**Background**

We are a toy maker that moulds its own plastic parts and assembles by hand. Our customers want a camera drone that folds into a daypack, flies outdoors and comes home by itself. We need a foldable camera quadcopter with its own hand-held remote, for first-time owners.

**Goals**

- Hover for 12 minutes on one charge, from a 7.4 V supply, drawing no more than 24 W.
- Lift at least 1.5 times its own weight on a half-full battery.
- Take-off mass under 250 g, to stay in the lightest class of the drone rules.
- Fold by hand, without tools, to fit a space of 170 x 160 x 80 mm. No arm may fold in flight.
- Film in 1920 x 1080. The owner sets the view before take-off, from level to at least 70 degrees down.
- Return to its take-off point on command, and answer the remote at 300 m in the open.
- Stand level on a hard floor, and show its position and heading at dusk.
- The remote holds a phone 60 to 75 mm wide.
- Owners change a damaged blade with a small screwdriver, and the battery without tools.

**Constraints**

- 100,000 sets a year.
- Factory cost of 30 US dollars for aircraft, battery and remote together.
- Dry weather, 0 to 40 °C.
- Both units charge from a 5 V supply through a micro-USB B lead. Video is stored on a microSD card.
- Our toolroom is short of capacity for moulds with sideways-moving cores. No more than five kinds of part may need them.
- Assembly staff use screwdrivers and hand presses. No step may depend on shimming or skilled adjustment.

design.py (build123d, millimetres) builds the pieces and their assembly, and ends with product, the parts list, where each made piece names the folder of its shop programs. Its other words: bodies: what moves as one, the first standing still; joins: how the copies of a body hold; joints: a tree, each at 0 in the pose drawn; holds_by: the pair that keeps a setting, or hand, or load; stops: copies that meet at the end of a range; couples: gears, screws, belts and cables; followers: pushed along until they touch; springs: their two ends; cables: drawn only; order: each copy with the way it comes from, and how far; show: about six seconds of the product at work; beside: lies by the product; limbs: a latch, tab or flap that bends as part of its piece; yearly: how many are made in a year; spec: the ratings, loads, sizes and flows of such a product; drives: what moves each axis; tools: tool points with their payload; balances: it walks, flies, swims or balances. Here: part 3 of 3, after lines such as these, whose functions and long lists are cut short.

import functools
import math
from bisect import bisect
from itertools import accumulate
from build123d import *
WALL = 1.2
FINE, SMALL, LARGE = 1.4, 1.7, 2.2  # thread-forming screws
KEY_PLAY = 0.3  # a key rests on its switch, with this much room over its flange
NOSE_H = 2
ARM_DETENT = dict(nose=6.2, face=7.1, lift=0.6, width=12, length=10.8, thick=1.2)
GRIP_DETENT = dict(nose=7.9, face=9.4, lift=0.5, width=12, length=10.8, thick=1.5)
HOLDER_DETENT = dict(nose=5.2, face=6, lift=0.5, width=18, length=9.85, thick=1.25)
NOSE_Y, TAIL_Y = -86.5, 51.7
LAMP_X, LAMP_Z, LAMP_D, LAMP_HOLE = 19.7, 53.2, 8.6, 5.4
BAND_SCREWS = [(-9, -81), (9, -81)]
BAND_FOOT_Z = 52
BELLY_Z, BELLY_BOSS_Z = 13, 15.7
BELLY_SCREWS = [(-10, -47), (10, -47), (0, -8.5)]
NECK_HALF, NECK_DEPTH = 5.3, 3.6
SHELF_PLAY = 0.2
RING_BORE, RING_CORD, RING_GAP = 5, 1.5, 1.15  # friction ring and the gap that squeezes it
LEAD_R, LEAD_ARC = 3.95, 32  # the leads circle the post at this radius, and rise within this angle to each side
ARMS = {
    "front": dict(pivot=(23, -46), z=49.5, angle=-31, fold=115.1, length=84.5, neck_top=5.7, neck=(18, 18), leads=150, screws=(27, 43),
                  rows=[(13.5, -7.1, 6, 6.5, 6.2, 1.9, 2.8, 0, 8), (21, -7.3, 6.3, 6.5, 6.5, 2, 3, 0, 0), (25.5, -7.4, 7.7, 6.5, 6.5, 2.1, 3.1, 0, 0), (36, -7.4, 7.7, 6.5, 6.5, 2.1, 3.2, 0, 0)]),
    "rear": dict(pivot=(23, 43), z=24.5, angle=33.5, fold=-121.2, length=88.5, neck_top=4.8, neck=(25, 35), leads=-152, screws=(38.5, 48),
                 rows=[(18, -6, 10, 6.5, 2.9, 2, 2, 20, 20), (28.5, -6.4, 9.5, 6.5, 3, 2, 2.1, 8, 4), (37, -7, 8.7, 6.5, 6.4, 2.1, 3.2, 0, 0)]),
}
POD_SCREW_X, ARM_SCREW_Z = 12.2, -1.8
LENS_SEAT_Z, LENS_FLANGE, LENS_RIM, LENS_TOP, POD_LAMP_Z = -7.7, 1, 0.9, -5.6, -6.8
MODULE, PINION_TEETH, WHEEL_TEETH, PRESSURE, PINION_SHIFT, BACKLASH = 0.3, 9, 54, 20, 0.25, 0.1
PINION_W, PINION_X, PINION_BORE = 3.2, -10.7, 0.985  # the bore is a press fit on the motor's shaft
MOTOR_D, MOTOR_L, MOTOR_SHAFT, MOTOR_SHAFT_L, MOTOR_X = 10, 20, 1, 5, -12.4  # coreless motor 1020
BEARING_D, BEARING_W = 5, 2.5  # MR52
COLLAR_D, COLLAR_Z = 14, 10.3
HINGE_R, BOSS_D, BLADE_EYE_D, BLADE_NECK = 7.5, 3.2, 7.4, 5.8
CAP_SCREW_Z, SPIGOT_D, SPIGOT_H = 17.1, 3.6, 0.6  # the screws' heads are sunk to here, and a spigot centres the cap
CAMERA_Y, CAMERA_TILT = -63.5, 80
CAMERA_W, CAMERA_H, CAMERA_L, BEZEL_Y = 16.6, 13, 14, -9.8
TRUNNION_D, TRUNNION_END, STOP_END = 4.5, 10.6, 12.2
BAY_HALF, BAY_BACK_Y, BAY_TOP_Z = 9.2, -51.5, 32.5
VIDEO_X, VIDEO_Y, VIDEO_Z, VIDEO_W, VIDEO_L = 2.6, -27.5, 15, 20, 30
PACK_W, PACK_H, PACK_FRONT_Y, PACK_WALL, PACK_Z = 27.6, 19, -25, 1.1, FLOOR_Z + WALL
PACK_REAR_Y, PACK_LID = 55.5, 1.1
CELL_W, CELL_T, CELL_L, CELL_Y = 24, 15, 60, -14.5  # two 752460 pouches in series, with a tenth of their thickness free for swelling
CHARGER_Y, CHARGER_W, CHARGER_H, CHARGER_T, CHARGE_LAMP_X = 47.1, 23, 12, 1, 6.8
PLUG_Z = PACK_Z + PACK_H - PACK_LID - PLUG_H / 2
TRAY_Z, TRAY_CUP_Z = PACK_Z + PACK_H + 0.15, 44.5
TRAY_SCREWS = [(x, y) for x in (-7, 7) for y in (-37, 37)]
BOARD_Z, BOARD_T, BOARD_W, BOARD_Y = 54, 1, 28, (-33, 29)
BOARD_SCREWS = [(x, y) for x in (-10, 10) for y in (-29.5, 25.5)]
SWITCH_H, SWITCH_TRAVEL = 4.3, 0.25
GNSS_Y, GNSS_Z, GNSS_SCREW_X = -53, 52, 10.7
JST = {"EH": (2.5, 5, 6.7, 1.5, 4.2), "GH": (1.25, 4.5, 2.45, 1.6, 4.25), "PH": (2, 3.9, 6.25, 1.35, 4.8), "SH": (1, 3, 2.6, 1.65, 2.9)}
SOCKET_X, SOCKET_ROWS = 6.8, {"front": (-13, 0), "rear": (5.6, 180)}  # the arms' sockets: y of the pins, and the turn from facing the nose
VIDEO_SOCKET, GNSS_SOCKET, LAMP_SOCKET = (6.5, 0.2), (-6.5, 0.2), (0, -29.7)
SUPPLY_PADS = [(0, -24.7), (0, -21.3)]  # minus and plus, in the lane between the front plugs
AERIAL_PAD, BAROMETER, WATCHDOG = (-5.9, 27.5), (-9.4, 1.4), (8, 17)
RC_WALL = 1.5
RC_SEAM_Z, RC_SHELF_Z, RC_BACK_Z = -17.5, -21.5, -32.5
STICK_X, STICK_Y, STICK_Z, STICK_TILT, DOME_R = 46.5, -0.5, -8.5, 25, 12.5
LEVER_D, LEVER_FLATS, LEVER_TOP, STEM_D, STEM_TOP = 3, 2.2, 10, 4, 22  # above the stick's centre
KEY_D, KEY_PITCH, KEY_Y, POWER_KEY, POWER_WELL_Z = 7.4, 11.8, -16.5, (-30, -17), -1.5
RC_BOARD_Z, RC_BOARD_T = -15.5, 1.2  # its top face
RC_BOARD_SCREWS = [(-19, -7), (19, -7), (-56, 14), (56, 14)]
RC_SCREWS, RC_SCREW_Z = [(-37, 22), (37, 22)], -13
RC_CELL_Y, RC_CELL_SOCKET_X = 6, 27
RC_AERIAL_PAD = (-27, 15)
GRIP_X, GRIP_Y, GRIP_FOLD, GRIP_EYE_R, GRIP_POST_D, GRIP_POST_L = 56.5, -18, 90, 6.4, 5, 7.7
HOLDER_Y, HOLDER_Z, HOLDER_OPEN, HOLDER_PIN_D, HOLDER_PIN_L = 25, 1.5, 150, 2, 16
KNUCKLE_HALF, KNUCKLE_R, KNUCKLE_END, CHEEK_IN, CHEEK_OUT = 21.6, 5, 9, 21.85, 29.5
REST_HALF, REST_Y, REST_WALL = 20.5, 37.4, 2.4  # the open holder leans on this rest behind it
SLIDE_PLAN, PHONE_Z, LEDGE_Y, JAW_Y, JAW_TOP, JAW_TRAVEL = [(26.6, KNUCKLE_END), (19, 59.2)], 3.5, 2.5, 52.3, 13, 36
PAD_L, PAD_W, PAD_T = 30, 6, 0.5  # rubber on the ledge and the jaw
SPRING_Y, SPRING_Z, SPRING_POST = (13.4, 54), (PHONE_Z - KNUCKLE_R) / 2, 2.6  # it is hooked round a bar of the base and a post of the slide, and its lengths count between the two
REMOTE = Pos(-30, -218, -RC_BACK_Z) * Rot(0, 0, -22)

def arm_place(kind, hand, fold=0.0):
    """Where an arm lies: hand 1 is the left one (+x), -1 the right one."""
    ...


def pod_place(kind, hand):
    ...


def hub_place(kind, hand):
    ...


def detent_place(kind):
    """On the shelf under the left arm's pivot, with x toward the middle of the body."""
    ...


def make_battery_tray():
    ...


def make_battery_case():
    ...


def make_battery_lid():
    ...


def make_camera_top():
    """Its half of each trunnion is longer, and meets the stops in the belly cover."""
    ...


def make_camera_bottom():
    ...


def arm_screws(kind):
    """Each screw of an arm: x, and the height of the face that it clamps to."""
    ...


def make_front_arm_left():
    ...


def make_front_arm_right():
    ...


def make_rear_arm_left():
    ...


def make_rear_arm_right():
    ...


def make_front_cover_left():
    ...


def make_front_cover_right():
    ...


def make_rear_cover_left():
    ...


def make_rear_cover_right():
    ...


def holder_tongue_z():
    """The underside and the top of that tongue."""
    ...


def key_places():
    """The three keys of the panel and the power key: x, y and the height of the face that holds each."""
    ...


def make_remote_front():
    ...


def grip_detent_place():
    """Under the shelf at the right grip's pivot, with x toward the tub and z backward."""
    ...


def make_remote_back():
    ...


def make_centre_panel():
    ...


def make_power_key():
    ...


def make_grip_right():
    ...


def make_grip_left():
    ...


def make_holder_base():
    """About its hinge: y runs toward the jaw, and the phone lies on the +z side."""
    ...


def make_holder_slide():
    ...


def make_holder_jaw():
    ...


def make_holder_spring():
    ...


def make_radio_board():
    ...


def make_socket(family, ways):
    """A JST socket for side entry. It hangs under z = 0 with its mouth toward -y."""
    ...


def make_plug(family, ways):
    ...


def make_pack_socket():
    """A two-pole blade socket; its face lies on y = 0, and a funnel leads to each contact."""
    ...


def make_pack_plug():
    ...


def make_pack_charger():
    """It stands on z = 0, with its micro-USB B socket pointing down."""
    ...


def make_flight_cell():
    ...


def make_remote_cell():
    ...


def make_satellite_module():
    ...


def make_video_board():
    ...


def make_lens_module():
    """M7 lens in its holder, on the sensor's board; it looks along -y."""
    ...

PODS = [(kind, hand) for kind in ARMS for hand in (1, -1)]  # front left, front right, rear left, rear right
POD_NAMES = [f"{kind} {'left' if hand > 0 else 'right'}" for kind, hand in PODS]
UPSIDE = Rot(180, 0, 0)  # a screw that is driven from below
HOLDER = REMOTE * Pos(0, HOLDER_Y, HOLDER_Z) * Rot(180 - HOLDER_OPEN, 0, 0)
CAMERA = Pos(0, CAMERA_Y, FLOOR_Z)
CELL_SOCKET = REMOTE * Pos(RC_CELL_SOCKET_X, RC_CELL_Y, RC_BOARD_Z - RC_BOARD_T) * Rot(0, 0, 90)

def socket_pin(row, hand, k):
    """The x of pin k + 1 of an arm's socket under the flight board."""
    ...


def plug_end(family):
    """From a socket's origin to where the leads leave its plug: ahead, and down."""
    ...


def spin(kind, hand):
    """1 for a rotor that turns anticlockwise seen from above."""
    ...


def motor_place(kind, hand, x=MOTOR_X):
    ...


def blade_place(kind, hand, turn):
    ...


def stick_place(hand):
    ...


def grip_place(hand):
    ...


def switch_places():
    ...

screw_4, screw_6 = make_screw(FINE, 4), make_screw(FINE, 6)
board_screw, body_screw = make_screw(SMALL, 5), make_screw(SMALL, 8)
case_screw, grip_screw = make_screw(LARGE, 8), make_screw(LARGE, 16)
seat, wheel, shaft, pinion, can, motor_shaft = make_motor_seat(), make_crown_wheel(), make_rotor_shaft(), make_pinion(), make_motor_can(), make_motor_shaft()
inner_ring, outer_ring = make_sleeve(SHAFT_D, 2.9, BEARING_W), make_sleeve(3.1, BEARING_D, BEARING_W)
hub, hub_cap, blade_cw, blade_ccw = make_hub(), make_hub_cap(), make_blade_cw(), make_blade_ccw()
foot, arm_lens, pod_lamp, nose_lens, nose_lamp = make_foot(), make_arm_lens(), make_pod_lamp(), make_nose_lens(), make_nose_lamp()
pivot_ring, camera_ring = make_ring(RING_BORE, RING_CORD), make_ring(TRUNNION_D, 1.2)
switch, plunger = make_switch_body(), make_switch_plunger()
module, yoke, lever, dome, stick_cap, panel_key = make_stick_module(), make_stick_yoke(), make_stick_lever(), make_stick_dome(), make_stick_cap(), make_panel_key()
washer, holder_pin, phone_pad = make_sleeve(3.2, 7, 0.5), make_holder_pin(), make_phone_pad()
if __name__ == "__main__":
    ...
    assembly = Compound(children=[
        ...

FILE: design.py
        Pos(*VIDEO_SOCKET, BOARD_Z) * make_socket("GH", 4),  # Signal socket-1
        Pos(*VIDEO_SOCKET, BOARD_Z) * make_plug("GH", 4),  # Signal plug-1
        Pos(*LAMP_SOCKET, BOARD_Z) * make_socket("SH", 4),  # Nose socket-1
        Pos(*LAMP_SOCKET, BOARD_Z) * make_plug("SH", 4),  # Nose plug-1
        Pos(*GNSS_SOCKET, BOARD_Z) * make_socket("GH", 6),  # Satellite socket-1
        Pos(*GNSS_SOCKET, BOARD_Z) * make_plug("GH", 6),  # Satellite plug-1
        *[place * switch for place in switch_places()],  # Switch
        *[place * plunger for place in switch_places()],  # Switch plunger
        Pos(0, GNSS_Y, GNSS_Z) * make_satellite_module(),  # Satellite module-1
        Location() * make_battery_tray(),  # Battery tray-1
        Pos(0, PACK_FRONT_Y, PLUG_Z) * make_pack_plug(),  # Battery plug-1
        Pos(0, 0, PACK_Z) * make_battery_case(),  # Battery case-1
        Pos(0, 0, PACK_Z + PACK_H - PACK_LID) * make_battery_lid(),  # Battery lid-1
        Pos(0, CELL_Y, PACK_Z + PACK_WALL) * make_flight_cell(),  # Flight cell-1
        Pos(0, PACK_FRONT_Y, PLUG_Z) * make_pack_socket(),  # Battery socket-1
        Pos(0, CHARGER_Y, PACK_Z + PACK_WALL) * make_pack_charger(),  # Battery charger-1
        Pos(VIDEO_X, VIDEO_Y, VIDEO_Z) * make_video_board(),  # Video board-1
        CAMERA * make_camera_top(),  # Camera top-1
        CAMERA * Rot(0, 180, 0) * make_camera_bottom(),  # Camera bottom-1
        CAMERA * make_lens_module(),  # Lens module-1
        *[CAMERA * Pos(hand * (CAMERA_W / 2 + BAY_HALF) / 2) * Rot(0, 90, 0) * camera_ring for hand in (1, -1)],  # Camera ring
        arm_place("front", 1) * make_front_arm_left(),  # Front arm left-1
        arm_place("front", -1) * make_front_arm_right(),  # Front arm right-1
        arm_place("rear", 1) * make_rear_arm_left(),  # Rear arm left-1
        arm_place("rear", -1) * make_rear_arm_right(),  # Rear arm right-1
        arm_place("front", 1) * make_front_cover_left(),  # Front cover left-1
        arm_place("front", -1) * make_front_cover_right(),  # Front cover right-1
        arm_place("rear", 1) * make_rear_cover_left(),  # Rear cover left-1
        arm_place("rear", -1) * make_rear_cover_right(),  # Rear cover right-1
        *[arm_place(*pod) * Pos(0, 0, RING_GAP / 2 - NECK_DEPTH - SHELF_PLAY) * pivot_ring for pod in PODS],  # Friction ring
        *[pod_place("front", hand) * arm_lens for hand in (1, -1)],  # Arm lens
        *[pod_place("rear", hand) * foot for hand in (1, -1)],  # Foot
        *[pod_place(*pod) * Pos(0, 0, POD_LAMP_Z) * pod_lamp for pod in PODS],  # Pod lamp
        *[pod_place(*pod) * seat for pod in PODS],  # Motor seat
        *[motor_place(*pod) * can for pod in PODS],  # Motor
        *[motor_place(*pod) * motor_shaft for pod in PODS],  # Motor shaft
        *[motor_place(*pod, PINION_X) * pinion for pod in PODS],  # Pinion
        *[pod_place(*pod) * wheel for pod in PODS],  # Crown wheel
        *[pod_place(*pod) * shaft for pod in PODS],  # Rotor shaft
        *[pod_place(*pod) * Pos(0, 0, z) * outer_ring for pod in PODS for z in (0, COLLAR_Z - BEARING_W)],  # Bearing outer ring
        *[pod_place(*pod) * Pos(0, 0, z) * inner_ring for pod in PODS for z in (0, COLLAR_Z - BEARING_W)],  # Bearing inner ring
        *[hub_place(*pod) * hub for pod in PODS],  # Hub
        *[hub_place(*pod) * hub_cap for pod in PODS],  # Hub cap
        *[blade_place(*pod, turn) * blade_cw for pod in PODS if spin(*pod) < 0 for turn in (0, 180)],  # Blade CW
        *[blade_place(*pod, turn) * blade_ccw for pod in PODS if spin(*pod) > 0 for turn in (0, 180)],  # Blade CCW
        *[hub_place(*pod) * Pos(x, 0, CAP_SCREW_Z) * screw_4 for pod in PODS for x in (HINGE_R, -HINGE_R)],  # Blade screw
        *[arm_place(kind, hand) * Pos(x, 0, ARM_SCREW_Z) * UPSIDE * screw_6 for kind, hand in PODS for x, z in arm_screws(kind)],  # Arm screw
        *[arm_place(*pod) * Pos(0, 0, -NECK_DEPTH - SHELF_PLAY - WALL) * UPSIDE * body_screw for pod in PODS],  # Body screw
        *[Pos(x, y, BOARD_Z) * UPSIDE * board_screw for x, y in BOARD_SCREWS],  # Short screw
        *[Pos(hand * GNSS_SCREW_X, GNSS_Y, GNSS_Z) * UPSIDE * board_screw for hand in (1, -1)],  # Short screw
        *[Pos(x, y, TRAY_CUP_Z - WALL) * UPSIDE * board_screw for x, y in TRAY_SCREWS],  # Short screw
        *[Pos(x, y, BELLY_BOSS_Z - WALL) * UPSIDE * board_screw for x, y in BELLY_SCREWS],  # Short screw
        *[Pos(x, y, BAND_FOOT_Z - WALL) * UPSIDE * board_screw for x, y in BAND_SCREWS],  # Short screw
        REMOTE * make_remote_front(),  # Remote front-1
        REMOTE * make_remote_back(),  # Remote back-1
        REMOTE * make_centre_panel(),  # Centre panel-1
        *[REMOTE * Pos(x, y, z - KEY_PLAY) * panel_key for x, y, z in key_places()[:3]],  # Panel key
        REMOTE * Pos(*POWER_KEY, key_places()[3][2] - KEY_PLAY) * make_power_key(),  # Power key-1
        REMOTE * Pos(0, 0, RC_BOARD_Z - RC_BOARD_T) * make_radio_board(),  # Radio board-1
        REMOTE * Pos(12, RC_CELL_Y, RC_BACK_Z + RC_WALL) * Rot(0, 0, 90) * make_remote_cell(),  # Remote cell-1
        CELL_SOCKET * make_socket("PH", 2),  # Cell socket-1
        CELL_SOCKET * make_plug("PH", 2),  # Cell plug-1
        *[stick_place(hand) * module for hand in (-1, 1)],  # Stick module
        *[stick_place(hand) * yoke for hand in (-1, 1)],  # Stick yoke
        *[stick_place(hand) * lever for hand in (-1, 1)],  # Stick lever
        *[stick_place(hand) * dome for hand in (-1, 1)],  # Stick dome
        *[stick_place(hand) * Pos(0, 0, STEM_TOP - 4.5) * stick_cap for hand in (-1, 1)],  # Stick cap
        grip_place(-1) * make_grip_left(),  # Grip left-1
        grip_place(1) * make_grip_right(),  # Grip right-1
        *[grip_place(hand) * Pos(0, 0, SHELF_PLAY - RING_GAP / 2) * pivot_ring for hand in (-1, 1)],  # Friction ring
        *[grip_place(hand) * Pos(0, 0, SHELF_PLAY - GRIP_POST_L - 0.5) * washer for hand in (-1, 1)],  # Grip washer
        *[grip_place(hand) * Pos(0, 0, SHELF_PLAY - GRIP_POST_L - 0.5) * UPSIDE * grip_screw for hand in (-1, 1)],  # Grip screw
        *[REMOTE * Pos(x, y, RC_SCREW_Z) * UPSIDE * case_screw for x, y in RC_SCREWS],  # Case screw

        *[REMOTE * Pos(x, y, RC_BOARD_Z - RC_BOARD_T) * UPSIDE * board_screw for x, y in RC_BOARD_SCREWS],  # Short screw
        HOLDER * make_holder_base(),  # Holder base-1
        HOLDER * make_holder_slide(),  # Holder slide-1
        HOLDER * make_holder_jaw(),  # Holder jaw-1
        *[HOLDER * Pos(0, y, PHONE_Z + 4.3) * phone_pad for y in (LEDGE_Y - 0.08 + PAD_T / 2, JAW_Y + 0.1 - PAD_T / 2)],  # Phone pad
        HOLDER * Pos(0, SPRING_Y[0], SPRING_Z) * Rot(-90, 0, 0) * make_holder_spring(),  # Holder spring-1
        *[HOLDER * Pos(hand * CHEEK_OUT) * Rot(0, -90 * hand, 0) * holder_pin for hand in (-1, 1)],  # Holder pin
    ])


# ======== The product

def point(place, x=0.0, y=0.0, z=0.0):
    return [round(v, 3) for v in (place * Pos(x, y, z)).position]


def heading(place, x, y, z):
    return [round(v, 5) for v in ((place * Pos(x, y, z)).position - place.position).normalized()]


def copies(name, *numbers):
    return [f"{name}-{n}" for n in numbers]


def made(name, material, finish):
    return {name: {"folder": name.lower().replace(" ", "_"), "material": material, "finish": finish}}


def connector(name, bought, grams):
    return {name: {"bought": bought, "material": "PA6", "finish": "#e9e2cf plastic", "grams": grams}}


def lead(d, finish, *stretches):
    """A cable through stretches (body, place, points); a point is x, y, z, then its heading if that matters."""
    spots = [(body, Vector(point(place, *p[:3])), Vector(heading(place, *p[3:])) if p[3:] else None) for body, place, points in stretches for p in points]
    through = []
    for k, (body, spot, way) in enumerate(spots):
        if way is None:
            way = (spots[k + 1][1] - spot).normalized() + (spot - spots[k - 1][1]).normalized()
        through.append([body, [round(v, 2) for v in spot], [round(v, 3) for v in way.normalized()]])
    return {"d": d, "finish": finish, "through": through}


def arm_leads(n):
    """Two motor leads and two lamp leads: along the arm, round the post, out of the eye, and to the arm's plug."""
    (kind, hand), name = PODS[n], f"{POD_NAMES[n]} arm"
    arm = ARMS[kind]
    rotor, turn = arm["length"], math.copysign(1, arm["leads"]) * hand
    # Seen from its shaft, a motor with red and blue leads turns clockwise, and the crown wheel then turns its rotor anticlockwise; white and black do the opposite.
    colours = ["red", "blue"] if spin(kind, hand) > 0 else ["white", "black"]
    leads = []
    for k, (d, colour, z) in enumerate(zip((1, 1, 0.6, 0.6), [*colours, "orange", "grey"], (2, 0.95, 0.1, -0.55))):
        if k < 2:
            start = [(rotor + MOTOR_X - MOTOR_L + 0.4, 0, 1.7 - 3.4 * k, -1, 0, 0)]
        else:
            y, low = (5, -4) if k == 2 else (4.4, -4.6)
            start = [(rotor - 2.5, turn * (1.1 if k == 2 else 0.2), POD_LAMP_Z + 0.8, -1, 0, 0.4), (rotor - 6.5, turn * (y - 2.4), -5, -1, turn * 0.55, 0.1), (rotor - 13, turn * y, low, -1, 0, 0), (rotor - 27, turn * y, low, -1, 0, 0)]
        run = [(arm["screws"][1], turn * 3.3, z, -1, 0, 0), (7, turn * 3.3, z, -1, 0, 0), (0, turn * LEAD_R, z + 0.2, -1, 0, 0.2)]
        out = math.radians(abs(arm["leads"]) + (-27, -12, 0, 9)[k])
        rise = [(LEAD_R * math.cos(out), turn * LEAD_R * math.sin(out), arm["neck_top"], -0.1, 0, 1)]
        pin, (ahead, down) = hand * socket_pin(kind, hand, k), plug_end("EH")
        if kind == "front":
            inside = [(17.3, -41 - 0.8 * k, 58.8, -1, 0, 0), (13.6 - 0.6 * k, -40 - 0.8 * k, 55, -0.2, 0.3, -1), (12.8 - 0.8 * k, -35.5, 51.4, -0.15, 1, -0.1), (pin, SOCKET_ROWS[kind][0] - ahead, BOARD_Z - down, 0, 1, 0)]
        else:
            # a loop in the tail gives the length that the folding arm draws out
            inside = [(18, 40.5 + 1.1 * k, 37, -0.4, 0.2, 1), (14.6, 43.4 + 1.1 * k, 45, -0.5, 0.25, 0.8), (11.6, 40.5, 50.4 + 1.1 * k, -0.15, -1, 0.1), (11.3 - 0.9 * k, 27, 51.2, -0.15, -1, 0),
                      (pin, SOCKET_ROWS[kind][0] + ahead, BOARD_Z - down, 0, -1, 0)]
        inside = [(hand * x, y, z, hand * dx, dy, dz) for x, y, z, dx, dy, dz in inside]
        leads.append(lead(d, f"{colour} pvc", (name, arm_place(kind, hand), [*start, *run, *rise]), ("frame", Location(), inside)))
    return leads


def body_leads():
    here, (ahead, down), leads = Location(), plug_end("GH"), []
    socket_z, cell_y, cell_z = BOARD_Z - down, CELL_Y + CELL_L, PACK_Z + PACK_WALL + CELL_T / 2
    for (x, y), hand, colour in zip(SUPPLY_PADS, (-1, 1), ("black", "red")):  # the two supply leads lie against each other, so that their fields cancel at the compass
        leads.append(lead(1.8, f"{colour} silicone", ("frame", here, [(hand * 0.9, PACK_FRONT_Y - 6, PLUG_Z, 0, -1, 0), (hand * 0.9, -35.6, 40.7, 0, 0, 1), (hand * 0.9, -31, 45.3, 0, 1, 0),
                                                                       (hand * 0.9, y - 4.6, 45.3, 0, 1, 0), (x, y, 49.9, 0, 0, 1), (x, y, BOARD_Z, 0, 0, 1)])))
        leads.append(lead(1.8, f"{colour} silicone", ("frame", here, [(hand * 9, CELL_Y - 2.2, PACK_Z + 5.6, 0, 0, 1), (hand * 6.4, CELL_Y - 1.6, 32, -hand * 0.6, 0, 1), (hand * 2.4, PACK_FRONT_Y + 6, PLUG_Z - 0.5, -hand * 0.6, -0.8, 0.5)])))
        leads.append(lead(0.8, f"{colour} pvc", ("frame", here, [(hand * 11, CHARGER_Y, cell_z, hand * 0.5, -1, 0), (hand * 11.9, cell_y - 2, cell_z, 0, -1, 0), (hand * 11.9, CELL_Y, cell_z, 0, -1, 0),
                                                                  (hand * 10.4, CELL_Y - 3.2, PACK_Z + 5.6, -hand * 0.4, -0.2, -1)])))
    for k, (hand, out) in enumerate(((-1, 1), (-1, -1), (1, -1), (1, 1))):  # the nose lamps' leads hang in a loop, so that the lower shell can be laid beside the body
        pin, (nose_ahead, nose_down) = LAMP_SOCKET[0] + (k - 1.5) * JST["SH"][0], plug_end("SH")
        leads.append(lead(0.6, "orange pvc" if out > 0 else "grey pvc", ("frame", here, [
            (hand * (LAMP_X + 1.25 * out), NOSE_Y + 7.9, LAMP_Z, 0, 1, 0), (hand * (14 + 0.4 * out), -70, 51, -hand, 0.5, -0.4), (hand * (9 + 0.4 * out), -68, 42, 0, 0, -1),
            (hand * (9 + 0.4 * out), -58, 35.5, 0, 1, 0), (hand * (6 + 0.4 * out), -47, 42, -hand * 0.2, 0.3, 1), (pin, LAMP_SOCKET[1] - nose_ahead, BOARD_Z - nose_down, 0, 1, 0)])))
    leads += [
        lead(1.6, "black pvc", ("frame", here, [(VIDEO_SOCKET[0], VIDEO_SOCKET[1] - ahead, socket_z, 0, -1, 0), (5.5, -14, 47.6, -0.2, -1, 0), (2.8, -31, 47, 0, -1, 0), (2.8, -39, 38, 0, 0, -1), (2.8, -39, VIDEO_Z + 3.2, 0, 0, -1)])),
        lead(2, "black pvc", ("frame", here, [(GNSS_SOCKET[0], GNSS_SOCKET[1] - ahead, socket_z, 0, -1, 0), (-8.5, -15, 47.3, -0.2, -1, 0), (-10.6, -33, 48.6, 0, -1, 0.2), (-9.6, GNSS_Y + 9, GNSS_Z - 1.3, 0.2, -1, 0)])),
        lead(0.3, "amber polyimide", ("camera", CAMERA, [(0, 5.75, 0, 0, 1, 0), (0, 7.4, 0, 0, 1, 0)]),
             ("frame", here, [(0, -55, 21, 0, 0, 1), (0, -55, 26, 0, 0, 1), (0, -53.6, 27.4, 0, 1, 0), (0, -52.3, 26, 0, 0, -1), (0, -52.3, 19.9, 0, 0, -1), (0, -50.9, 18.5, 0, 1, 0), (0, VIDEO_Y - VIDEO_L / 2, VIDEO_Z + 1.3, 0, 1, 0)])),
        lead(0.8, "grey pvc", ("frame", here, [(*AERIAL_PAD, BOARD_Z + BOARD_T, 0, 0, 1), (-4.8, 30.2, 57.4, 0.6, 1, -0.1), (0, 35, 56.8, 0.2, 1, -0.1), (0, 42, 55.5, 0, 1, -0.3), (0, 47, 46, 0, 0, -1)])),
        lead(0.8, "grey pvc", ("frame", REMOTE, [(*RC_AERIAL_PAD, RC_BOARD_Z, 0, 0, 1), (-30, 15.5, -12.5, -1, 0, 0), (-51, 20, -11, -1, 0.2, 0)])),
        lead(1.1, "black pvc", ("frame", here, [(-6, -38, VIDEO_Z + 1.3, -1, 0.6, 0.2), (-11.6, -31, 17.4, 0, 1, 0), (-11.6, -9, 17.4, 0, 1, 0)])),
        lead(1.1, "black pvc", ("frame", here, [(-5, -15, VIDEO_Z + 1.3, 0, 1, 0.2), (-4.5, -7, 17.6, 0.2, 1, 0), (0, -3.5, 17.6, 1, 0, 0), (11, -3.5, 17.6, 1, 0, 0)])),
        *(lead(1, colour, ("frame", REMOTE, [(16, y, RC_BACK_Z + RC_WALL + 3.6, 1, 0, 0), (40, y, -28.5, 1, 0, 0), (44, y, -24.5, 0, 0, 1),
                                             (RC_CELL_SOCKET_X + plug_end("PH")[0], y, RC_BOARD_Z - RC_BOARD_T - plug_end("PH")[1], -1, 0, 0)]))
          for y, colour in ((RC_CELL_Y - 1, "black pvc"), (RC_CELL_Y + 1, "red pvc"))),
    ]
    return leads


GREY, DARK, BLACK = "#77787b plastic", "#3c3d40 plastic", "#19191b plastic"
MOTOR = "coreless motor 10 x 20, shaft 1, 7.4 V, 50000 rpm"
BEARING = "ball bearing MR52ZZ, 2 x 5 x 2.5"
SWITCH = "tactile switch 6 x 6 x 4.3, surface mount, 1.6 N"
STICK = "thumb joystick module 13 x 13, two 10k potentiometers, self-centring"
CAMERA_UNIT = "Wi-Fi camera 1920 x 1080, 5 V 1.2 W"
UP, DOWN, FACE, BACK = [0, 0, 1], [0, 0, -1], heading(REMOTE, 0, 0, 1), heading(REMOTE, 0, 0, -1)
RATIO = WHEEL_TEETH / PINION_TEETH
KEYS = ["Power button-1", *copies("Panel key", 1, 2, 3), "Power key-1"]
STICK_JOINTS = {"left": ("throttle stick", "yaw stick"), "right": ("pitch stick", "roll stick")}
BOARD_SOCKETS = [*copies("Socket", 1, 2, 3, 4), "Signal socket-1", "Nose socket-1", "Satellite socket-1"]
BOARD_PLUGS = [*copies("Plug", 1, 2, 3, 4), "Signal plug-1", "Nose plug-1", "Satellite plug-1"]
KEY_JOINTS = ["power button", "take-off key", "return key", "photo key", "power key"]


def put(names, way=None, travel=30):
    return {"put": names, "from": way, "travel": travel} if way else {"put": names}


def pod_copies(n):
    """The names of what belongs to the arm with this index."""
    (kind, hand), name = PODS[n], POD_NAMES[n].split()
    own = lambda piece: f"{piece}-{n + 1}"
    pair = lambda piece, first=2 * n: copies(piece, first + 1, first + 2)
    return dict(shell=f"{name[0].title()} arm {name[1]}-1", cover=f"{name[0].title()} cover {name[1]}-1", lens=f"{'Arm lens' if kind == 'front' else 'Foot'}-{n % 2 + 1}", lamp=own("Pod lamp"),
                seat=own("Motor seat"), motor=own("Motor"), motor_shaft=own("Motor shaft"), pinion=own("Pinion"), wheel=own("Crown wheel"), shaft=own("Rotor shaft"), hub=own("Hub"), cap=own("Hub cap"),
                outer=pair("Bearing outer ring"), inner=pair("Bearing inner ring"), blade_screws=pair("Blade screw"), screws=copies("Arm screw", *range(3 * n + 1, 3 * n + 4)),
                blades=pair("Blade CCW" if spin(kind, hand) > 0 else "Blade CW", n // 2 * 2), ring=own("Friction ring"))


def stowed(n):
    """The propeller turned across its arm, with both blades folded back along it."""
    (kind, hand), name = PODS[n], POD_NAMES[n]
    turn, fold = (38, 90) if kind == "front" else (-58, -90)
    return {f"{name} rotor": turn * hand, f"{name} blade A": fold, f"{name} blade B": -fold}


def upright_limb(name, copy, home, place, hand, detent):
    """An upright tongue of a detent, which bends about its foot. home: where its piece lies; place: where the tongue at +x stands on the piece."""
    spot = lambda x, y, z: [v * way for v, way in zip(point(place, x, y, z), (hand, 1, 1))]
    half, middle = detent["width"] / 2 + 0.5, detent["face"] + detent["thick"] / 2
    ends = spot(detent["nose"] - 0.05, -half, 0.1), spot(detent["face"] + detent["thick"] + 0.3, half, detent["length"] + 0.1)
    axis = [v * way for v, way in zip(heading(place, 0, 1, 0), (1, hand, hand))]
    return {"name": name, "of": copy, "box": [list(map(min, *ends)), list(map(max, *ends))], "at": point(home, *spot(middle, 0, 0.1)), "axis": heading(home, *axis),
            "range": [0, round(math.degrees(detent["lift"] / (detent["length"] - NOSE_H)) + 0.2, 1)]}


bodies, joins, joints, stops, couples, drives, limbs, followers, arm_steps, propeller_steps = {"frame": []}, [], [], [], [], [], [], [], [], []
for n, ((kind, hand), name) in enumerate(zip(PODS, POD_NAMES)):
    c, along, fold = pod_copies(n), heading(arm_place(kind, hand), 1, 0, 0), ARMS[kind]["fold"]
    inward = [-v for v in along]
    bodies[f"{name} arm"] = [c["shell"], c["cover"], c["lens"], c["lamp"], c["seat"], c["motor"], *c["outer"], *c["screws"]]
    bodies[f"{name} rotor"] = [c["shaft"], c["wheel"], c["hub"], c["cap"], *c["inner"], *c["blade_screws"]]
    bodies[f"{name} motor"] = [c["motor_shaft"], c["pinion"]]
    joins += [[c["lens"], c["cover"], "glue"], [c["lamp"], c["lens"], "glue"], [c["motor"], c["seat"], "press"], [c["pinion"], c["motor_shaft"], "press"], [c["wheel"], c["shaft"], "press"],
              [c["hub"], c["shaft"], "press"], *([ring, c["seat"], "press"] for ring in c["outer"]), *([ring, c["shaft"], "press"] for ring in c["inner"])]
    joints += [
        {"name": f"{name} arm", "type": "hinge", "on": "frame", "moves": f"{name} arm", "at": point(arm_place(kind, hand)), "axis": [0, 0, hand], "range": sorted([0, fold]),
         "after": stowed(n), "holds_by": [c["ring"], c["cover"]]},
        {"name": f"{name} rotor", "type": "hinge", "on": f"{name} arm", "moves": f"{name} rotor", "at": point(pod_place(kind, hand), z=COLLAR_Z / 2), "axis": UP},
        {"name": f"{name} motor", "type": "hinge", "on": f"{name} arm", "moves": f"{name} motor", "at": point(motor_place(kind, hand)), "axis": along}]
    stops += [{"joint": f"{name} arm", "at": angle, "between": [c["cover"], shell]} for angle, shell in ((0, "Lower shell-1"), (fold, "Top shell-1" if kind == "front" else "Lower shell-1"))]
    limbs.append(upright_limb(f"{name} detent", "Lower shell-1", Location(), detent_place(kind), hand, ARM_DETENT))
    followers.append({"joint": f"{name} detent", "between": [f"{name} detent", c["shell"]], "toward": -1})
    for letter, blade, turn in zip("AB", c["blades"], (0, 180)):
        bodies[f"{name} blade {letter}"] = [blade]
        joints.append({"name": f"{name} blade {letter}", "type": "hinge", "on": f"{name} rotor", "moves": f"{name} blade {letter}", "at": point(blade_place(kind, hand, turn)), "axis": UP,
                       "range": [-90, 90], "holds_by": "load"})  # spin straightens it
        stops += [{"joint": f"{name} blade {letter}", "at": angle, "between": [blade, c["hub"]]} for angle in (-90, 90)]
    couples.append({"follows": f"{name} motor", "drive": f"{name} rotor", "ratio": -RATIO, "between": [c["pinion"], c["wheel"]]})
    # The motor has 1.2 ohm and 1.4 mN m/A: 2 mN m at 1.5 A, and 3.9 at the controller's limit of 2.8 A, through 6 : 1 at 90 %.
    # The rotor hovers at 4600 rpm and 0.95 A. It lifts 86 g at 5900 rpm on a half-full battery, 1.6 times its share of the weight, and 98 g on a full one.
    drives.append({"joint": f"{name} rotor", "by": [c["motor"], c["motor_shaft"]], "rated": 0.0105, "peak": 0.021, "speed": 35400, "brake": False})
    arm_steps += [
        {"group": f"{name} wheel", "steps": [put([c["shaft"]]), put([c["wheel"]], UP)]},
        {"group": f"{name} motor", "steps": [put([c["motor"], c["motor_shaft"]]), put([c["pinion"]], along, 10)]},
        {"group": f"{name} drive", "steps": [put([c["seat"]]), put([c["outer"][0], c["inner"][0]], DOWN, 10), put([c["outer"][1], c["inner"][1]], UP, 10),
                                             put([f"@{name} wheel"], DOWN), put([f"@{name} motor"], inward)]},
        {"group": f"{name} cover", "steps": [put([c["cover"]]), put([c["lens"]], DOWN), put([c["lamp"]], UP, 15)]},
        # The hub is pressed on for good while the pod is open and the shaft's head stands on an anvil, so no force passes the bearings.
        {"group": f"{name} arm", "steps": [put([c["shell"]]), put([f"@{name} drive"], DOWN), put([c["hub"]], UP, 15), put([f"@{name} cover"], DOWN), put(c["screws"], DOWN, 15)]}]
    # To change a blade, the two screws on top come out and the cap lifts off.
    propeller_steps += [put(c["blades"], UP, 15), put([c["cap"]], UP, 15), put(c["blade_screws"], UP, 10)]

for n, (name, place) in enumerate(zip(KEY_JOINTS, switch_places())):
    bodies[name] = [KEYS[n], f"Switch plunger-{n + 1}"]
    # The dome spring inside the switch returns the key, and the hand only presses it
    joints.append({"name": name, "type": "slide", "on": "frame", "moves": name, "at": point(place, z=SWITCH_H), "axis": DOWN, "range": [0, SWITCH_TRAVEL], "holds_by": "hand"})
    joins.append([f"Switch-{n + 1}", "Radio board-1" if n else "Flight board-1", "solder"])

for n, (hand, side) in enumerate(((-1, "left"), (1, "right")), 1):
    grip = f"Grip {side}-1"
    bodies |= {f"{side} yoke": [f"Stick yoke-{n}"], f"{side} stick": [f"Stick lever-{n}", f"Stick dome-{n}", f"Stick cap-{n}"], f"{side} grip": [grip]}
    joins += [[f"Stick module-{n}", "Radio board-1", "solder"], [f"Stick dome-{n}", f"Stick lever-{n}", "press"], [f"Stick cap-{n}", f"Stick dome-{n}", "press"],
              [f"Holder pin-{n}", "Remote front-1", "press"], [f"Nose lens-{n}", "Lower shell-1", "glue"], [f"Nose lamp-{n}", f"Nose lens-{n}", "glue"]]
    # Springs inside the module centre the stick, and the hand only tilts it
    gimbal = {"type": "hinge", "at": point(stick_place(hand)), "range": [-STICK_TILT, STICK_TILT], "holds_by": "hand"}
    joints += [{"name": STICK_JOINTS[side][0], "on": "frame", "moves": f"{side} yoke", "axis": heading(REMOTE, -1, 0, 0), **gimbal},
               {"name": STICK_JOINTS[side][1], "on": f"{side} yoke", "moves": f"{side} stick", "axis": heading(REMOTE, 0, 1, 0), **gimbal},
               {"name": f"{side} grip", "type": "hinge", "on": "frame", "moves": f"{side} grip", "at": point(grip_place(hand), z=-4), "axis": [0, 0, -hand], "range": [0, GRIP_FOLD],
                "holds_by": [f"Friction ring-{n + 4}", grip]}]
    stops += [{"joint": f"{side} grip", "at": angle, "between": [grip, "Remote back-1"]} for angle in (0, GRIP_FOLD)]
    limbs.append(upright_limb(f"{side} grip detent", "Remote back-1", REMOTE, grip_detent_place(), hand, GRIP_DETENT))
    followers.append({"joint": f"{side} grip detent", "between": [f"{side} grip detent", grip], "toward": -1})

half, root, (under, top) = HOLDER_DETENT["width"] / 2 + 0.5, REST_Y - REST_WALL - 0.3, holder_tongue_z()
limbs.append({"name": "holder detent", "of": "Remote front-1", "box": [[-half, root - HOLDER_DETENT["length"], under - 0.1], [half, root, top + 1.2]],
              "at": point(REMOTE, 0, root, (under + top) / 2), "axis": heading(REMOTE, 1, 0, 0), "range": [0, 4]})
followers.append({"joint": "holder detent", "between": ["holder detent", "Holder base-1"], "toward": -1})

SPIN_UP = {f"{name} rotor": 1440 * spin(*pod) for pod, name in zip(PODS, POD_NAMES)}
STOWED = {joint: value for n in range(4) for joint, value in stowed(n).items()}
FOLDED = {kind: {f"{kind} {side} arm": arm["fold"] for side in ("left", "right")} for kind, arm in ARMS.items()}
SHUT = {"left grip": GRIP_FOLD, "right grip": GRIP_FOLD, "phone holder": HOLDER_OPEN}

product = {
    "name": "Folding camera quadcopter with remote",
    "yearly": 100000,
    "pieces": {
        **made("Top shell", "ABS", GREY), **made("Lower shell", "ABS", GREY), **made("Belly cover", "ABS", GREY), **made("Nose band", "ABS", "chrome"),
        **made("Nose lens", "PC", "clear"), **made("Power button", "ABS", "chrome"), **made("Light guide", "PC", "clear"), **made("Flight board", "FR4", "green"),
        **made("Battery tray", "ABS", BLACK), **made("Battery case", "ABS", GREY), **made("Battery lid", "ABS", GREY), **made("Camera top", "ABS", BLACK), **made("Camera bottom", "ABS", BLACK),
        **{name: entry for kind in ("Front", "Rear") for part in ("arm", "cover") for side in ("left", "right") for name, entry in made(f"{kind} {part} {side}", "ABS", GREY).items()},
        **made("Arm lens", "PC", "clear"), **made("Foot", "PC", "clear"), **made("Motor seat", "PA6-GF30", BLACK), **made("Pinion", "brass C360", "brass"),
        **made("Crown wheel", "acetal (POM)", "#ece8dc plastic"), **made("Rotor shaft", "stainless steel 304", "stainless steel"),
        **made("Hub", "PA6", BLACK), **made("Hub cap", "PA6", BLACK), **made("Blade CW", "PA6", BLACK), **made("Blade CCW", "PA6", BLACK),
        **made("Remote front", "ABS", "#636467 plastic"), **made("Remote back", "ABS", "#636467 plastic"), **made("Centre panel", "ABS", DARK), **made("Panel key", "ABS", "chrome"),
        **made("Power key", "ABS", "chrome"), **made("Radio board", "FR4", "green"), **made("Stick dome", "ABS", DARK), **made("Stick cap", "ABS", "chrome"),
        **made("Grip left", "ABS", "#636467 plastic"), **made("Grip right", "ABS", "#636467 plastic"), **made("Holder base", "ABS", "#4c4d50 plastic"),
        **made("Holder slide", "ABS", "#636467 plastic"), **made("Holder jaw", "ABS", DARK), **made("Holder spring", "spring steel", "steel"),
        "Motor": {"bought": MOTOR, "material": "steel, nickel plated", "finish": "nickel", "grams": 7.81},
        "Motor shaft": {"bought": MOTOR, "material": "stainless steel", "finish": "steel", "grams": 0.19},
        "Bearing outer ring": {"bought": BEARING, "material": "bearing steel", "finish": "steel", "grams": 0.13},
        "Bearing inner ring": {"bought": BEARING, "material": "bearing steel", "finish": "steel", "grams": 0.06},
        "Nose lamp": {"bought": "LED 3", "finish": "white"},
        "Pod lamp": {"bought": "LED module 2835 on its carrier, 3 V 20 mA", "material": "FR4", "finish": "white", "grams": 0.1},
        **connector("Socket", "JST EH socket S4B-EH, 4 ways, 3 A", 0.35), **connector("Plug", "JST EH plug EHR-4, keyed, 3 A", 0.2),
        **connector("Signal socket", "JST GH socket SM04B-GHS-TB, 4 ways, 1 A", 0.15), **connector("Signal plug", "JST GH plug GHR-04V-S, keyed, 1 A", 0.08),
        # The nose lamps have a series of their own, so that their plug and the video board's can't be swapped
        **connector("Nose socket", "JST SH socket SM04B-SRSS-TB, 4 ways, 1 A", 0.08), **connector("Nose plug", "JST SH plug SHR-04V-S, keyed, 1 A", 0.04),
        **connector("Satellite socket", "JST GH socket SM06B-GHS-TB, 6 ways, 1 A", 0.2), **connector("Satellite plug", "JST GH plug GHR-06V-S, keyed, 1 A", 0.1),
        **connector("Cell socket", "JST PH socket S2B-PH-K-S, 2 ways, 2 A", 0.15), **connector("Cell plug", "JST PH plug PHR-2, keyed, 2 A", 0.08),
        "Switch": {"bought": SWITCH, "material": "PA6", "finish": "black plastic", "grams": 0.25},
        "Switch plunger": {"bought": SWITCH, "material": "POM", "finish": "grey plastic", "grams": 0.03},
        "Satellite module": {"bought": "GNSS receiver module with patch antenna and compass, UART and I2C, 5 V 0.1 W", "material": "FR4 and ceramic", "finish": "#2a5fa8 plastic", "grams": 5.5},
        "Barometer foam": {"bought": "self-adhesive pad of open-cell foam 4 x 4 x 3", "material": "foam", "finish": "black foam", "grams": 0.01},
        "Watchdog": {"bought": "watchdog timer chip SOT-23-5, own clock, 0.1 s, 3 V", "material": "epoxy", "finish": "black plastic", "grams": 0.02},
        "Video board": {"bought": f"video board of a {CAMERA_UNIT}, with microSD socket", "material": "FR4", "finish": "#a3261f plastic", "grams": 3.5},
        "Lens module": {"bought": f"M7 lens and sensor module of a {CAMERA_UNIT}", "material": "PC and glass", "finish": "black plastic", "grams": 1.2},
        "Flight cell": {"bought": "lithium polymer pack 2 x 752460 in series, 7.4 V, 900 mAh, 20 C, with balancing protection board and thermistor", "material": "foil pouch, lithium polymer", "finish": "silver foil", "grams": 39},
        "Battery charger": {"bought": "boost charger module for two lithium cells, micro-USB B socket and lamp, 5 V to 8.4 V 0.4 A", "material": "FR4", "finish": "green", "grams": 1.1},
        "Battery socket": {"bought": "two-pole blade socket, 15 A", "material": "PA6", "finish": "black plastic", "grams": 0.6},
        "Battery plug": {"bought": "two-pole blade plug, 15 A", "material": "PA6", "finish": "black plastic", "grams": 0.6},
        "Remote cell": {"bought": "lithium polymer pouch cell 602030, 3.7 V, 300 mAh, with protection board and thermistor", "material": "foil pouch, lithium polymer", "finish": "silver foil", "grams": 7.7},
        "Stick module": {"bought": STICK, "material": "steel and PA6", "finish": "steel", "grams": 3.5},
        "Stick yoke": {"bought": STICK, "material": "POM", "finish": "black plastic", "grams": 0.2},
        "Stick lever": {"bought": STICK, "material": "POM", "finish": "black plastic", "grams": 0.4},
        "Friction ring": {"bought": f"ORING {RING_BORE}x{RING_CORD}"},
        "Camera ring": {"bought": f"ORING {TRUNNION_D}x1.2"},
        "Holder pin": {"bought": f"grooved pin ISO 8745 {HOLDER_PIN_D} x {HOLDER_PIN_L}, grooved over half its length", "material": "steel", "finish": "zinc steel", "grams": 0.39},
        "Phone pad": {"bought": f"self-adhesive rubber pad {PAD_L} x {PAD_W} x {PAD_T}", "material": "silicone", "finish": "black rubber", "grams": 0.1},
        "Grip washer": {"bought": "ISO7089 M3"},
        "Blade screw": {"bought": f"TAPPING {FINE}x4", "finish": "blackened steel"},
        "Arm screw": {"bought": f"TAPPING {FINE}x6"},
        "Short screw": {"bought": f"TAPPING {SMALL}x5"},
        "Body screw": {"bought": f"TAPPING {SMALL}x8"},
        "Case screw": {"bought": f"TAPPING {LARGE}x8"},
        "Grip screw": {"bought": f"TAPPING {LARGE}x16"},
    },
    "bodies": {**bodies, "camera": ["Camera top-1", "Camera bottom-1", "Lens module-1"], "phone holder": ["Holder base-1", "Holder spring-1", "Phone pad-1"], "phone jaw": ["Holder slide-1", "Holder jaw-1", "Phone pad-2"]},
    "joins": [
        *joins, *([socket, "Flight board-1", "solder"] for socket in BOARD_SOCKETS), ["Cell socket-1", "Radio board-1", "solder"],
        *([plug, socket, "press"] for plug, socket in zip([*BOARD_PLUGS, "Cell plug-1"], [*BOARD_SOCKETS, "Cell socket-1"])),  # held by their contacts and locks, and pulled by hand
        ["Battery lid-1", "Top shell-1", "snap"],  # the battery slides out when the thumb tab is pressed
        ["Flight cell-1", "Battery case-1", "glue"], ["Remote cell-1", "Remote back-1", "glue"], ["Video board-1", "Belly cover-1", "glue"],  # tape on one face
        ["Battery lid-1", "Battery case-1", "weld"], ["Holder jaw-1", "Holder slide-1", "weld"],  # ultrasonic
        ["Watchdog-1", "Flight board-1", "solder"], ["Barometer foam-1", "Flight board-1", "glue"], ["Phone pad-1", "Holder base-1", "glue"], ["Phone pad-2", "Holder jaw-1", "glue"], ["Light guide-1", "Top shell-1", "glue"],
        ["Camera top-1", "Camera bottom-1", "glue"], ["Lens module-1", "Camera bottom-1", "glue"],
        ["Centre panel-1", "Remote front-1", "glue"]],
    "joints": [
        *joints,
        {"name": "camera tilt", "type": "hinge", "on": "frame", "moves": "camera", "at": point(CAMERA), "axis": [1, 0, 0], "range": [0, CAMERA_TILT], "holds_by": ["Camera ring-1", "Camera top-1"]},
        {"name": "phone holder", "type": "hinge", "on": "frame", "moves": "phone holder", "at": point(HOLDER), "axis": heading(HOLDER, 1, 0, 0), "range": [0, HOLDER_OPEN], "holds_by": ["Remote front-1", "Holder base-1"]},
        {"name": "phone jaw", "type": "slide", "on": "phone holder", "moves": "phone jaw", "at": point(HOLDER, y=JAW_Y / 2), "axis": heading(HOLDER, 0, 1, 0), "range": [0, JAW_TRAVEL]}],
    "stops": [
        *stops, *({"joint": "camera tilt", "at": angle, "between": ["Camera top-1", "Belly cover-1"]} for angle in (0, CAMERA_TILT)),
        {"joint": "phone holder", "at": 0, "between": ["Holder base-1", "Remote front-1"]}, {"joint": "phone holder", "at": HOLDER_OPEN, "between": ["Holder slide-1", "Remote front-1"]},
        *({"joint": "phone jaw", "at": travel, "between": ["Holder slide-1", "Holder base-1"]} for travel in (0, JAW_TRAVEL))],
    "couples": couples,
    "limbs": limbs,
    "followers": followers,
    "drives": drives,
    "tools": [{"on": "Lens module-1", "at": point(CAMERA, y=BEZEL_Y), "payload_kg": 0}],
    "springs": [{"copy": "Holder spring-1", "from": ["phone holder", point(HOLDER, 0, SPRING_Y[0], SPRING_Z)], "to": ["phone jaw", point(HOLDER, 0, SPRING_Y[1], SPRING_Z)]}],
    # Supply rails
    #   VBAT: flight cell, 7.4 V, 3.1 A in hover, 7.2 A at full throttle and 11.5 A with all motors at their limit, through the 15 A blade plug and two AWG 20 leads to J1 of the flight board
    #   +3V0: regulator U5 of the flight board, 35 mA: controller, watchdog, gyro, barometer, radio and charge lamps
    #   +5V: step-down converter U6, which the controller switches, 0.26 A: video board and satellite module
    #   charging: 5 V at 0.8 A from the battery's own micro-USB socket; its charger gives 8.4 V at 0.4 A through two leads to the protection board
    #   remote: its own cell, 3.7 V, 40 mA, by a plug to J1 of the radio board, where Q2 cuts off all but the charger; 5 V at 0.15 A from the micro-USB socket charges it
    # Loads and inputs
    #   motors, 0.95 A each in hover and 1.7 A at full throttle: MOSFETs Q1 to Q4 of 5 A with freewheel diodes of 3 A, two AWG 26 leads each to pins 1 and 2 of the 3 A sockets J2 to J5
    #   overload: the controller reads a shunt under each MOSFET, holds each motor to 2.8 A, and stops all four when one stays at that limit for half a second
    #   pod lamps, 10 mA each: MOSFET Q5, two 0.6 mm leads each to pins 3 and 4 of J2 to J5; nose lamps: Q5, four leads to socket J8
    #   video board, 0.24 A: four-core cable to J6; lens module: flat flex to the video board
    #   satellite module: six-core cable to J7, with supply, the receiver's serial line, and SCL and SDA for the compass
    #   stop: at the power button or the sticks' stop gesture the controller cuts all four gates, and resistors hold them low at reset; there are no brakes or encoders
    #   watchdog, on +3V0: the control loop itself pulses it every 4 ms; after 0.1 s without a pulse it resets the controller, which then keeps the gates low until the owner starts the motors again
    # The two grey wires and the two black ones in the belly are aerials, and end free.
    "cables": [*(cable for n in range(4) for cable in arm_leads(n)), *body_leads()],
    "order": [
        *arm_steps,
        {"group": "flight board", "steps": [put(["Flight board-1"]), put(["Switch-1", "Switch plunger-1"], UP, 10), put(["Watchdog-1"], UP, 10), put(["Barometer foam-1"], UP, 10), put(BOARD_SOCKETS, DOWN, 10)]},
        {"group": "lower shell", "steps": [put(["Lower shell-1"]), put(copies("Nose lens", 1, 2), [0, -1, 0], 10), {"put": copies("Nose lamp", 1, 2), "path": [[0, 6, 0], [0, 0, 15]]}]},
        {"group": "camera", "steps": [put(["Camera bottom-1"]), put(["Lens module-1"], UP, 15), put(["Camera top-1"], UP, 15), put(["Camera ring-1"], [1, 0, 0], 10), put(["Camera ring-2"], [-1, 0, 0], 10)]},
        {"group": "belly", "steps": [put(["Belly cover-1"]), put(["Video board-1"], UP, 15)]},
        {"group": "battery", "steps": [put(["Battery case-1"]), put(["Flight cell-1"], UP), put(["Battery socket-1", "Battery charger-1"], UP, 25), put(["Battery lid-1"], UP, 15)]},
        put(["Top shell-1"]), put(["Power button-1", "Light guide-1"], DOWN, 50), put(["@flight board"], DOWN, 50), put(["Satellite module-1"], DOWN, 50), put(copies("Short screw", *range(1, 7)), DOWN, 45),
        put([f"@{name} arm" for name in POD_NAMES], DOWN, 50),
        {"put": copies("Plug", 1, 2), "path": [[0, -5.5, 0], [0, 0, -45]]}, {"put": copies("Plug", 3, 4), "path": [[0, 5.5, 0], [0, 0, -45]]},
        {"put": ["Signal plug-1", "Satellite plug-1"], "path": [[0, -3, 0], [0, 0, -45]]},
        # The battery's plug hangs on the flight board by its leads, which pass through the open notch of the tray.
        put(["Battery tray-1"], DOWN, 40), put(copies("Short screw", *range(7, 11)), DOWN, 40), put(["Battery plug-1"], DOWN, 20),
        {"put": ["Nose plug-1"], "path": [[0, -3, 0], [0, 0, -45]]}, put(copies("Friction ring", 1, 2, 3, 4), DOWN, 40),
        put(["@lower shell"], DOWN, 65), put(["Nose band-1"], UP, 20), put([*copies("Body screw", 1, 2, 3, 4), *copies("Short screw", 14, 15)], DOWN, 45),
        put(["@camera"], DOWN), put(["@belly"], DOWN), put(copies("Short screw", 11, 12, 13), DOWN, 20), *propeller_steps, put(["@battery"], [0, 1, 0], 90),
        {"group": "radio board", "steps": [put(["Radio board-1"]), *(put([f"Switch-{n}", f"Switch plunger-{n}"], FACE, 10) for n in range(2, 6)),
                                           *(put([f"Stick module-{n}", f"Stick yoke-{n}", f"Stick lever-{n}"], FACE, 10) for n in (1, 2)), put(copies("Stick dome", 1, 2), FACE, 20), put(["Cell socket-1"], BACK, 10)]},
        {"group": "remote back", "steps": [put(["Remote back-1"]), put(["Remote cell-1"], FACE, 20)]},
        {"group": "holder", "steps": [put(["Holder slide-1"]), put(["Holder base-1"], heading(HOLDER, 0, 0, 1), 20), put(["Holder spring-1"], heading(HOLDER, 0, 0, 1), 20), put(["Holder jaw-1"], heading(HOLDER, 0, 0, 1), 20),
                                      put(["Phone pad-1"], heading(HOLDER, 0, 1, 1), 20), put(["Phone pad-2"], heading(HOLDER, 0, -1, 1), 20)]},
        {"group": "remote", "steps": [
            put(["Remote front-1"]), put(["Centre panel-1"], FACE, 15), put(KEYS[1:], BACK), put(["@radio board"], BACK, 45), put(copies("Short screw", *range(16, 20)), BACK, 20),
            {"put": ["Cell plug-1"], "path": [[5.5 * v for v in heading(REMOTE, 1, 0, 0)], [0, 0, -20]]}, put(["@remote back"], BACK), put(copies("Case screw", 1, 2), BACK, 20), put(copies("Friction ring", 5, 6), BACK, 20), put(["Grip left-1", "Grip right-1"], BACK, 20),
            put(copies("Grip washer", 1, 2), BACK, 15), put(copies("Grip screw", 1, 2), BACK, 25), put(["@holder"], FACE),
            put(["Holder pin-1"], heading(REMOTE, -1, 0, 0), 60), put(["Holder pin-2"], heading(REMOTE, 1, 0, 0), 60), put(copies("Stick cap", 1, 2), FACE, 15)]},
        put(["@remote"], [0, -1, 0], 150)],
    "show": [
        {"move": STOWED, "seconds": 0.5},
        {"move": {**FOLDED["front"], **SHUT}, "seconds": 0.7},  # the front arms fold first, and the rear ones swing in under them
        {"move": FOLDED["rear"], "seconds": 0.7},
        {"move": dict.fromkeys([*FOLDED["rear"], *SHUT], 0), "seconds": 0.7},
        {"move": {**dict.fromkeys(FOLDED["front"], 0), "phone jaw": 25}, "seconds": 0.7},
        {"move": {**dict.fromkeys(STOWED, 0), "phone jaw": 0, "power button": SWITCH_TRAVEL, "power key": SWITCH_TRAVEL}, "seconds": 0.5},
        {"light": True, "move": {"power button": 0, "power key": 0, "camera tilt": 60, "throttle stick": 20}, "seconds": 0.6},
        {"move": {**SPIN_UP, "throttle stick": 10, "roll stick": 20, "camera tilt": 20}, "seconds": 2.4, "steady": True}],
    "balances": True,  # it flies
    "beside": [*(f"{name}-1" for name in ("Remote front", "Remote back", "Centre panel", "Radio board", "Remote cell", "Grip left", "Grip right", "Holder base", "Holder slide", "Holder jaw")),
               *(f"{name}-{n}" for name in ("Stick module", "Stick dome", "Stick cap") for n in (1, 2))],
    "spec": {"grams": 190, "volts": 7.4, "watts": 24, "run_hours": 0.2},
}
